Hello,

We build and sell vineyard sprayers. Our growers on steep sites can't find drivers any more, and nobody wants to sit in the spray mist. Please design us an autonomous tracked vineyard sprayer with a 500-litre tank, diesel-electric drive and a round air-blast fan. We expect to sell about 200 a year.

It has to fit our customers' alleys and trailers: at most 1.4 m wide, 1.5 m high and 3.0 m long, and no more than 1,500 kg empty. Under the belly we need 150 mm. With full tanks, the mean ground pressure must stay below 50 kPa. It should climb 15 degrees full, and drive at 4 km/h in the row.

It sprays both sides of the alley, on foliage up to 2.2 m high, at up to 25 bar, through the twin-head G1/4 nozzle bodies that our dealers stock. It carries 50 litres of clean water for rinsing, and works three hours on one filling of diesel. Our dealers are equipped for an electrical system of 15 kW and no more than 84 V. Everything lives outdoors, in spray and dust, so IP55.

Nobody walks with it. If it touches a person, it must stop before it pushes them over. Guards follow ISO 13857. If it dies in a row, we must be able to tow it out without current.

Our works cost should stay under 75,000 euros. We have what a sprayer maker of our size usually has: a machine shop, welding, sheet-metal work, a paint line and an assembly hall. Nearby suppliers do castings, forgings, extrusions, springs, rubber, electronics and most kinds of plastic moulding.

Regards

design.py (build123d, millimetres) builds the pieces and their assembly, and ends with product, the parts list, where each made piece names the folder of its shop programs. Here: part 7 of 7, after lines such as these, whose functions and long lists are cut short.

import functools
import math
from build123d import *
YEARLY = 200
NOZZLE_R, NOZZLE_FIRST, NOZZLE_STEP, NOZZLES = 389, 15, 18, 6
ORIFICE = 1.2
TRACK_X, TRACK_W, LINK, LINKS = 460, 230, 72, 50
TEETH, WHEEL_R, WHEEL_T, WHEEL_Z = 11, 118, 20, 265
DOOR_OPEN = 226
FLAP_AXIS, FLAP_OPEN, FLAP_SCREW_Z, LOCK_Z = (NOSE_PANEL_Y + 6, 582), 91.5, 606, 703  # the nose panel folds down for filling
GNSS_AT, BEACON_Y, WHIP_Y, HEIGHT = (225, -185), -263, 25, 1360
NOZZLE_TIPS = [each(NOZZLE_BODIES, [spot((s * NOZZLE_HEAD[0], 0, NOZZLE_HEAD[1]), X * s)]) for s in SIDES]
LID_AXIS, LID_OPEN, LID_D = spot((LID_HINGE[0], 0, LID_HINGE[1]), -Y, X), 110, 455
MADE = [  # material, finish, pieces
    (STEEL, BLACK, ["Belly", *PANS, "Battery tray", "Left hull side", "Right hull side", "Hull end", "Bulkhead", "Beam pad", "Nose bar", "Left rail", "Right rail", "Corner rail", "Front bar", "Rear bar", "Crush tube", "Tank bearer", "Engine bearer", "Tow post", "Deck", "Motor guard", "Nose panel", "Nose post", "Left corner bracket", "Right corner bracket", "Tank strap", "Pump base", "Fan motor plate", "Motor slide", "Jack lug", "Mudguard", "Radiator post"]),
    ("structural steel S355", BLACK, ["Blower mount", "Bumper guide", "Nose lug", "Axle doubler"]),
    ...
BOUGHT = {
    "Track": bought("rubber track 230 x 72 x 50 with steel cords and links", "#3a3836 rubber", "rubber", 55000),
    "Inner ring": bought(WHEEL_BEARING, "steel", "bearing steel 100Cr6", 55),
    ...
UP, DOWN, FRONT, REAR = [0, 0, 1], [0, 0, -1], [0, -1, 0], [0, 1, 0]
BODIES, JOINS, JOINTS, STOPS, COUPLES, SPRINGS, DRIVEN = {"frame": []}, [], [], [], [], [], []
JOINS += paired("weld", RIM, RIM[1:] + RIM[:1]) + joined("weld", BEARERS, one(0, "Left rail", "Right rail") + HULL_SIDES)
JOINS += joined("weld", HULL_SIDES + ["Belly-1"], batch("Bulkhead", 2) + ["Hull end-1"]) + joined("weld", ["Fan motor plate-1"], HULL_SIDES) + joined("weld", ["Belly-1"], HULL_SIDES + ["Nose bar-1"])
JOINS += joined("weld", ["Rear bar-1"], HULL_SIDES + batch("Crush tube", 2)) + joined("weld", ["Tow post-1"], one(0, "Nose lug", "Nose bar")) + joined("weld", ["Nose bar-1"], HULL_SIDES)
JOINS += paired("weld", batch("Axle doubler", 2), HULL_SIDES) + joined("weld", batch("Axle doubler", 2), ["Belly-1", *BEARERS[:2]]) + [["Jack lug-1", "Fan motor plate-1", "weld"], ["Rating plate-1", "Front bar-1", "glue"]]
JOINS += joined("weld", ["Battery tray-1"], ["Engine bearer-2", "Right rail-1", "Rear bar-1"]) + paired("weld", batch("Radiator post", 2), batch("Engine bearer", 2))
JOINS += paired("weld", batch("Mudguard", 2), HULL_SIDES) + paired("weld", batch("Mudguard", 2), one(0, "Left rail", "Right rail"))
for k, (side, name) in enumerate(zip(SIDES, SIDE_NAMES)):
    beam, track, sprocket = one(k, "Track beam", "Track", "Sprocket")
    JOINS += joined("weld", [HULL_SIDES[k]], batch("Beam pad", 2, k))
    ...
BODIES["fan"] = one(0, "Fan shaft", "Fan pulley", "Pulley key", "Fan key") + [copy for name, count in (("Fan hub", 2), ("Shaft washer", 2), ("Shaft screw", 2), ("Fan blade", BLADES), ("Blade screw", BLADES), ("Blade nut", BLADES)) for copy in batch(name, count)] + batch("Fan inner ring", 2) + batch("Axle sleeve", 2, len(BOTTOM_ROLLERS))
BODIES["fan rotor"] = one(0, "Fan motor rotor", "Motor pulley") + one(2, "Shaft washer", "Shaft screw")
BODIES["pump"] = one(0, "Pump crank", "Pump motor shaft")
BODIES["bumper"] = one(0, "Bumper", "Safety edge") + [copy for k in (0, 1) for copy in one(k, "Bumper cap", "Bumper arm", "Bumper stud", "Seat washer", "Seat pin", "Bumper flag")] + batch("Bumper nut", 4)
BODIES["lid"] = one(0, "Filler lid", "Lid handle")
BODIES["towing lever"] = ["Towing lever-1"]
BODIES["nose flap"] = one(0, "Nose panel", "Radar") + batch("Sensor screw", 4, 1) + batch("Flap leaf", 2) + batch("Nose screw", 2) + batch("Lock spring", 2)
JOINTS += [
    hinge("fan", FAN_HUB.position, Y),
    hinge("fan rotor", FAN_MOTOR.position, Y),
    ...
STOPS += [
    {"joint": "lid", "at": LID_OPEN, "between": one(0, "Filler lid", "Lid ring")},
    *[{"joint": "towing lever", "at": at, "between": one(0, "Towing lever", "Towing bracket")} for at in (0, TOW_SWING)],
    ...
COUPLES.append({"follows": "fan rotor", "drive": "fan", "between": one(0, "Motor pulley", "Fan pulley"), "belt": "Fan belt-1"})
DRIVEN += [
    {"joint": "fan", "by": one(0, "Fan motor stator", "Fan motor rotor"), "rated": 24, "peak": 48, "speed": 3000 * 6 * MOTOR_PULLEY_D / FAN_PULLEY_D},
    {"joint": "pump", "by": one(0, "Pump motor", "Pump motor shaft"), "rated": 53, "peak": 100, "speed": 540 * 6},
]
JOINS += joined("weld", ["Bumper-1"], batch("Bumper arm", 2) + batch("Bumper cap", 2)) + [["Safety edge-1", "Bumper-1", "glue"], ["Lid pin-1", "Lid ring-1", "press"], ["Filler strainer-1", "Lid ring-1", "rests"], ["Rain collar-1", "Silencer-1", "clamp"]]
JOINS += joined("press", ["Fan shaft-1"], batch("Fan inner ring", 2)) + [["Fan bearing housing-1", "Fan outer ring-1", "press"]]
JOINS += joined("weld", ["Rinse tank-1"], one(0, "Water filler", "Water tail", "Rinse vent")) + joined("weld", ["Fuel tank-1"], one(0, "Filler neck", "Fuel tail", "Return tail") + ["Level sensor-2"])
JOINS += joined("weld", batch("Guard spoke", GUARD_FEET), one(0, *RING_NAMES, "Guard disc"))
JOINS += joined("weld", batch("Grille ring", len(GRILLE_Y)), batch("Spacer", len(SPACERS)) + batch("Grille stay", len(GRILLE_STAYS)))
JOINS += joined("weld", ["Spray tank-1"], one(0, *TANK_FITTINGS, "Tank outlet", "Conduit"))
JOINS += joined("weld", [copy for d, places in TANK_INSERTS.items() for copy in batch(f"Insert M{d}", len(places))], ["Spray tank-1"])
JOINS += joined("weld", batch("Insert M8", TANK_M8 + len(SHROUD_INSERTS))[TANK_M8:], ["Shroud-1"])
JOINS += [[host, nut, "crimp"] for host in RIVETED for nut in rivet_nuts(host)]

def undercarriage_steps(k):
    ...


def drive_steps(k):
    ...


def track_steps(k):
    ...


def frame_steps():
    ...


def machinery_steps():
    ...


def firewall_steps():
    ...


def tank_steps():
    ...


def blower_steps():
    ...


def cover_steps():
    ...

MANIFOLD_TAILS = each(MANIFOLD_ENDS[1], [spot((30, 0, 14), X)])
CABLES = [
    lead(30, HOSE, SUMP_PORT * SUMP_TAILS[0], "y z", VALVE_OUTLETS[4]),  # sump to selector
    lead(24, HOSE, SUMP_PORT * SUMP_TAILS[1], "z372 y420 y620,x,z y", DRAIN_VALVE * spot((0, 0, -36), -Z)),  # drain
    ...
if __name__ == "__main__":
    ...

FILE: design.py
    product = {
        "name": "Autonomous tracked vineyard sprayer",
        "yearly": YEARLY,
        "pieces": {**{name: {"folder": name.lower().replace(" ", "_"), "material": material, "finish": finish} for material, finish, names in MADE for name in names}, **BOUGHT},
        "bodies": BODIES,
        "joins": JOINS,
        "joints": JOINTS,
        "stops": STOPS,
        "couples": COUPLES,
        "springs": SPRINGS,
        "drives": DRIVEN,
        "rolls": {"along": FRONT, "wheels": []},
        "tools": [{"on": "Spray tank-1", "at": [0, -560, 920], "payload_kg": 500}],
        "cables": CABLES,
        "order": frame_steps() + undercarriage_steps(0) + undercarriage_steps(1) + drive_steps(1) + drive_steps(0) + machinery_steps() + firewall_steps() + tank_steps() + track_steps(0) + track_steps(1) + blower_steps() + cover_steps(),
        "show": [
            {"light": True, "seconds": 0.5},
            {"move": {"fan": 720, "pump": 180}, "seconds": 1},
            {"move": {"roll": 2 * TEETH * LINK, "left sprocket": 720, "right sprocket": 720, "fan": 3600, "pump": 900}, "seconds": 3, "steady": True},
            {"move": {"left latch": 150, "right latch": 150, "left lock": 90, "right lock": 90, "lid": LID_OPEN}, "seconds": 0.7},
            {"move": {"left door": DOOR_OPEN, "right door": DOOR_OPEN, "nose flap": FLAP_OPEN}, "seconds": 1.3},
        ],
        "spec": {"size": [2650, 1260, HEIGHT], "grams": 1230000, "volts": 84, "watts": 15000, "ip": 55,
                 "flows": [{"of": "water", "bar": 25, "in": list((MANIFOLD_TAILS[n // NOZZLES] * Pos(0, 0, -2)).position), "out": list((tip * Pos(0, 0, 5)).position), "bore": ORIFICE} for n, tip in enumerate(NOZZLE_TIPS[0])],
                 "loads": [{"in": f"{name} tank-1", "bar": bar} for name, bar in (("Spray", 0.08), ("Rinse", 0.03), ("Fuel", 0.03))]},  # the tanks are vented and bear only their liquid's head
    }
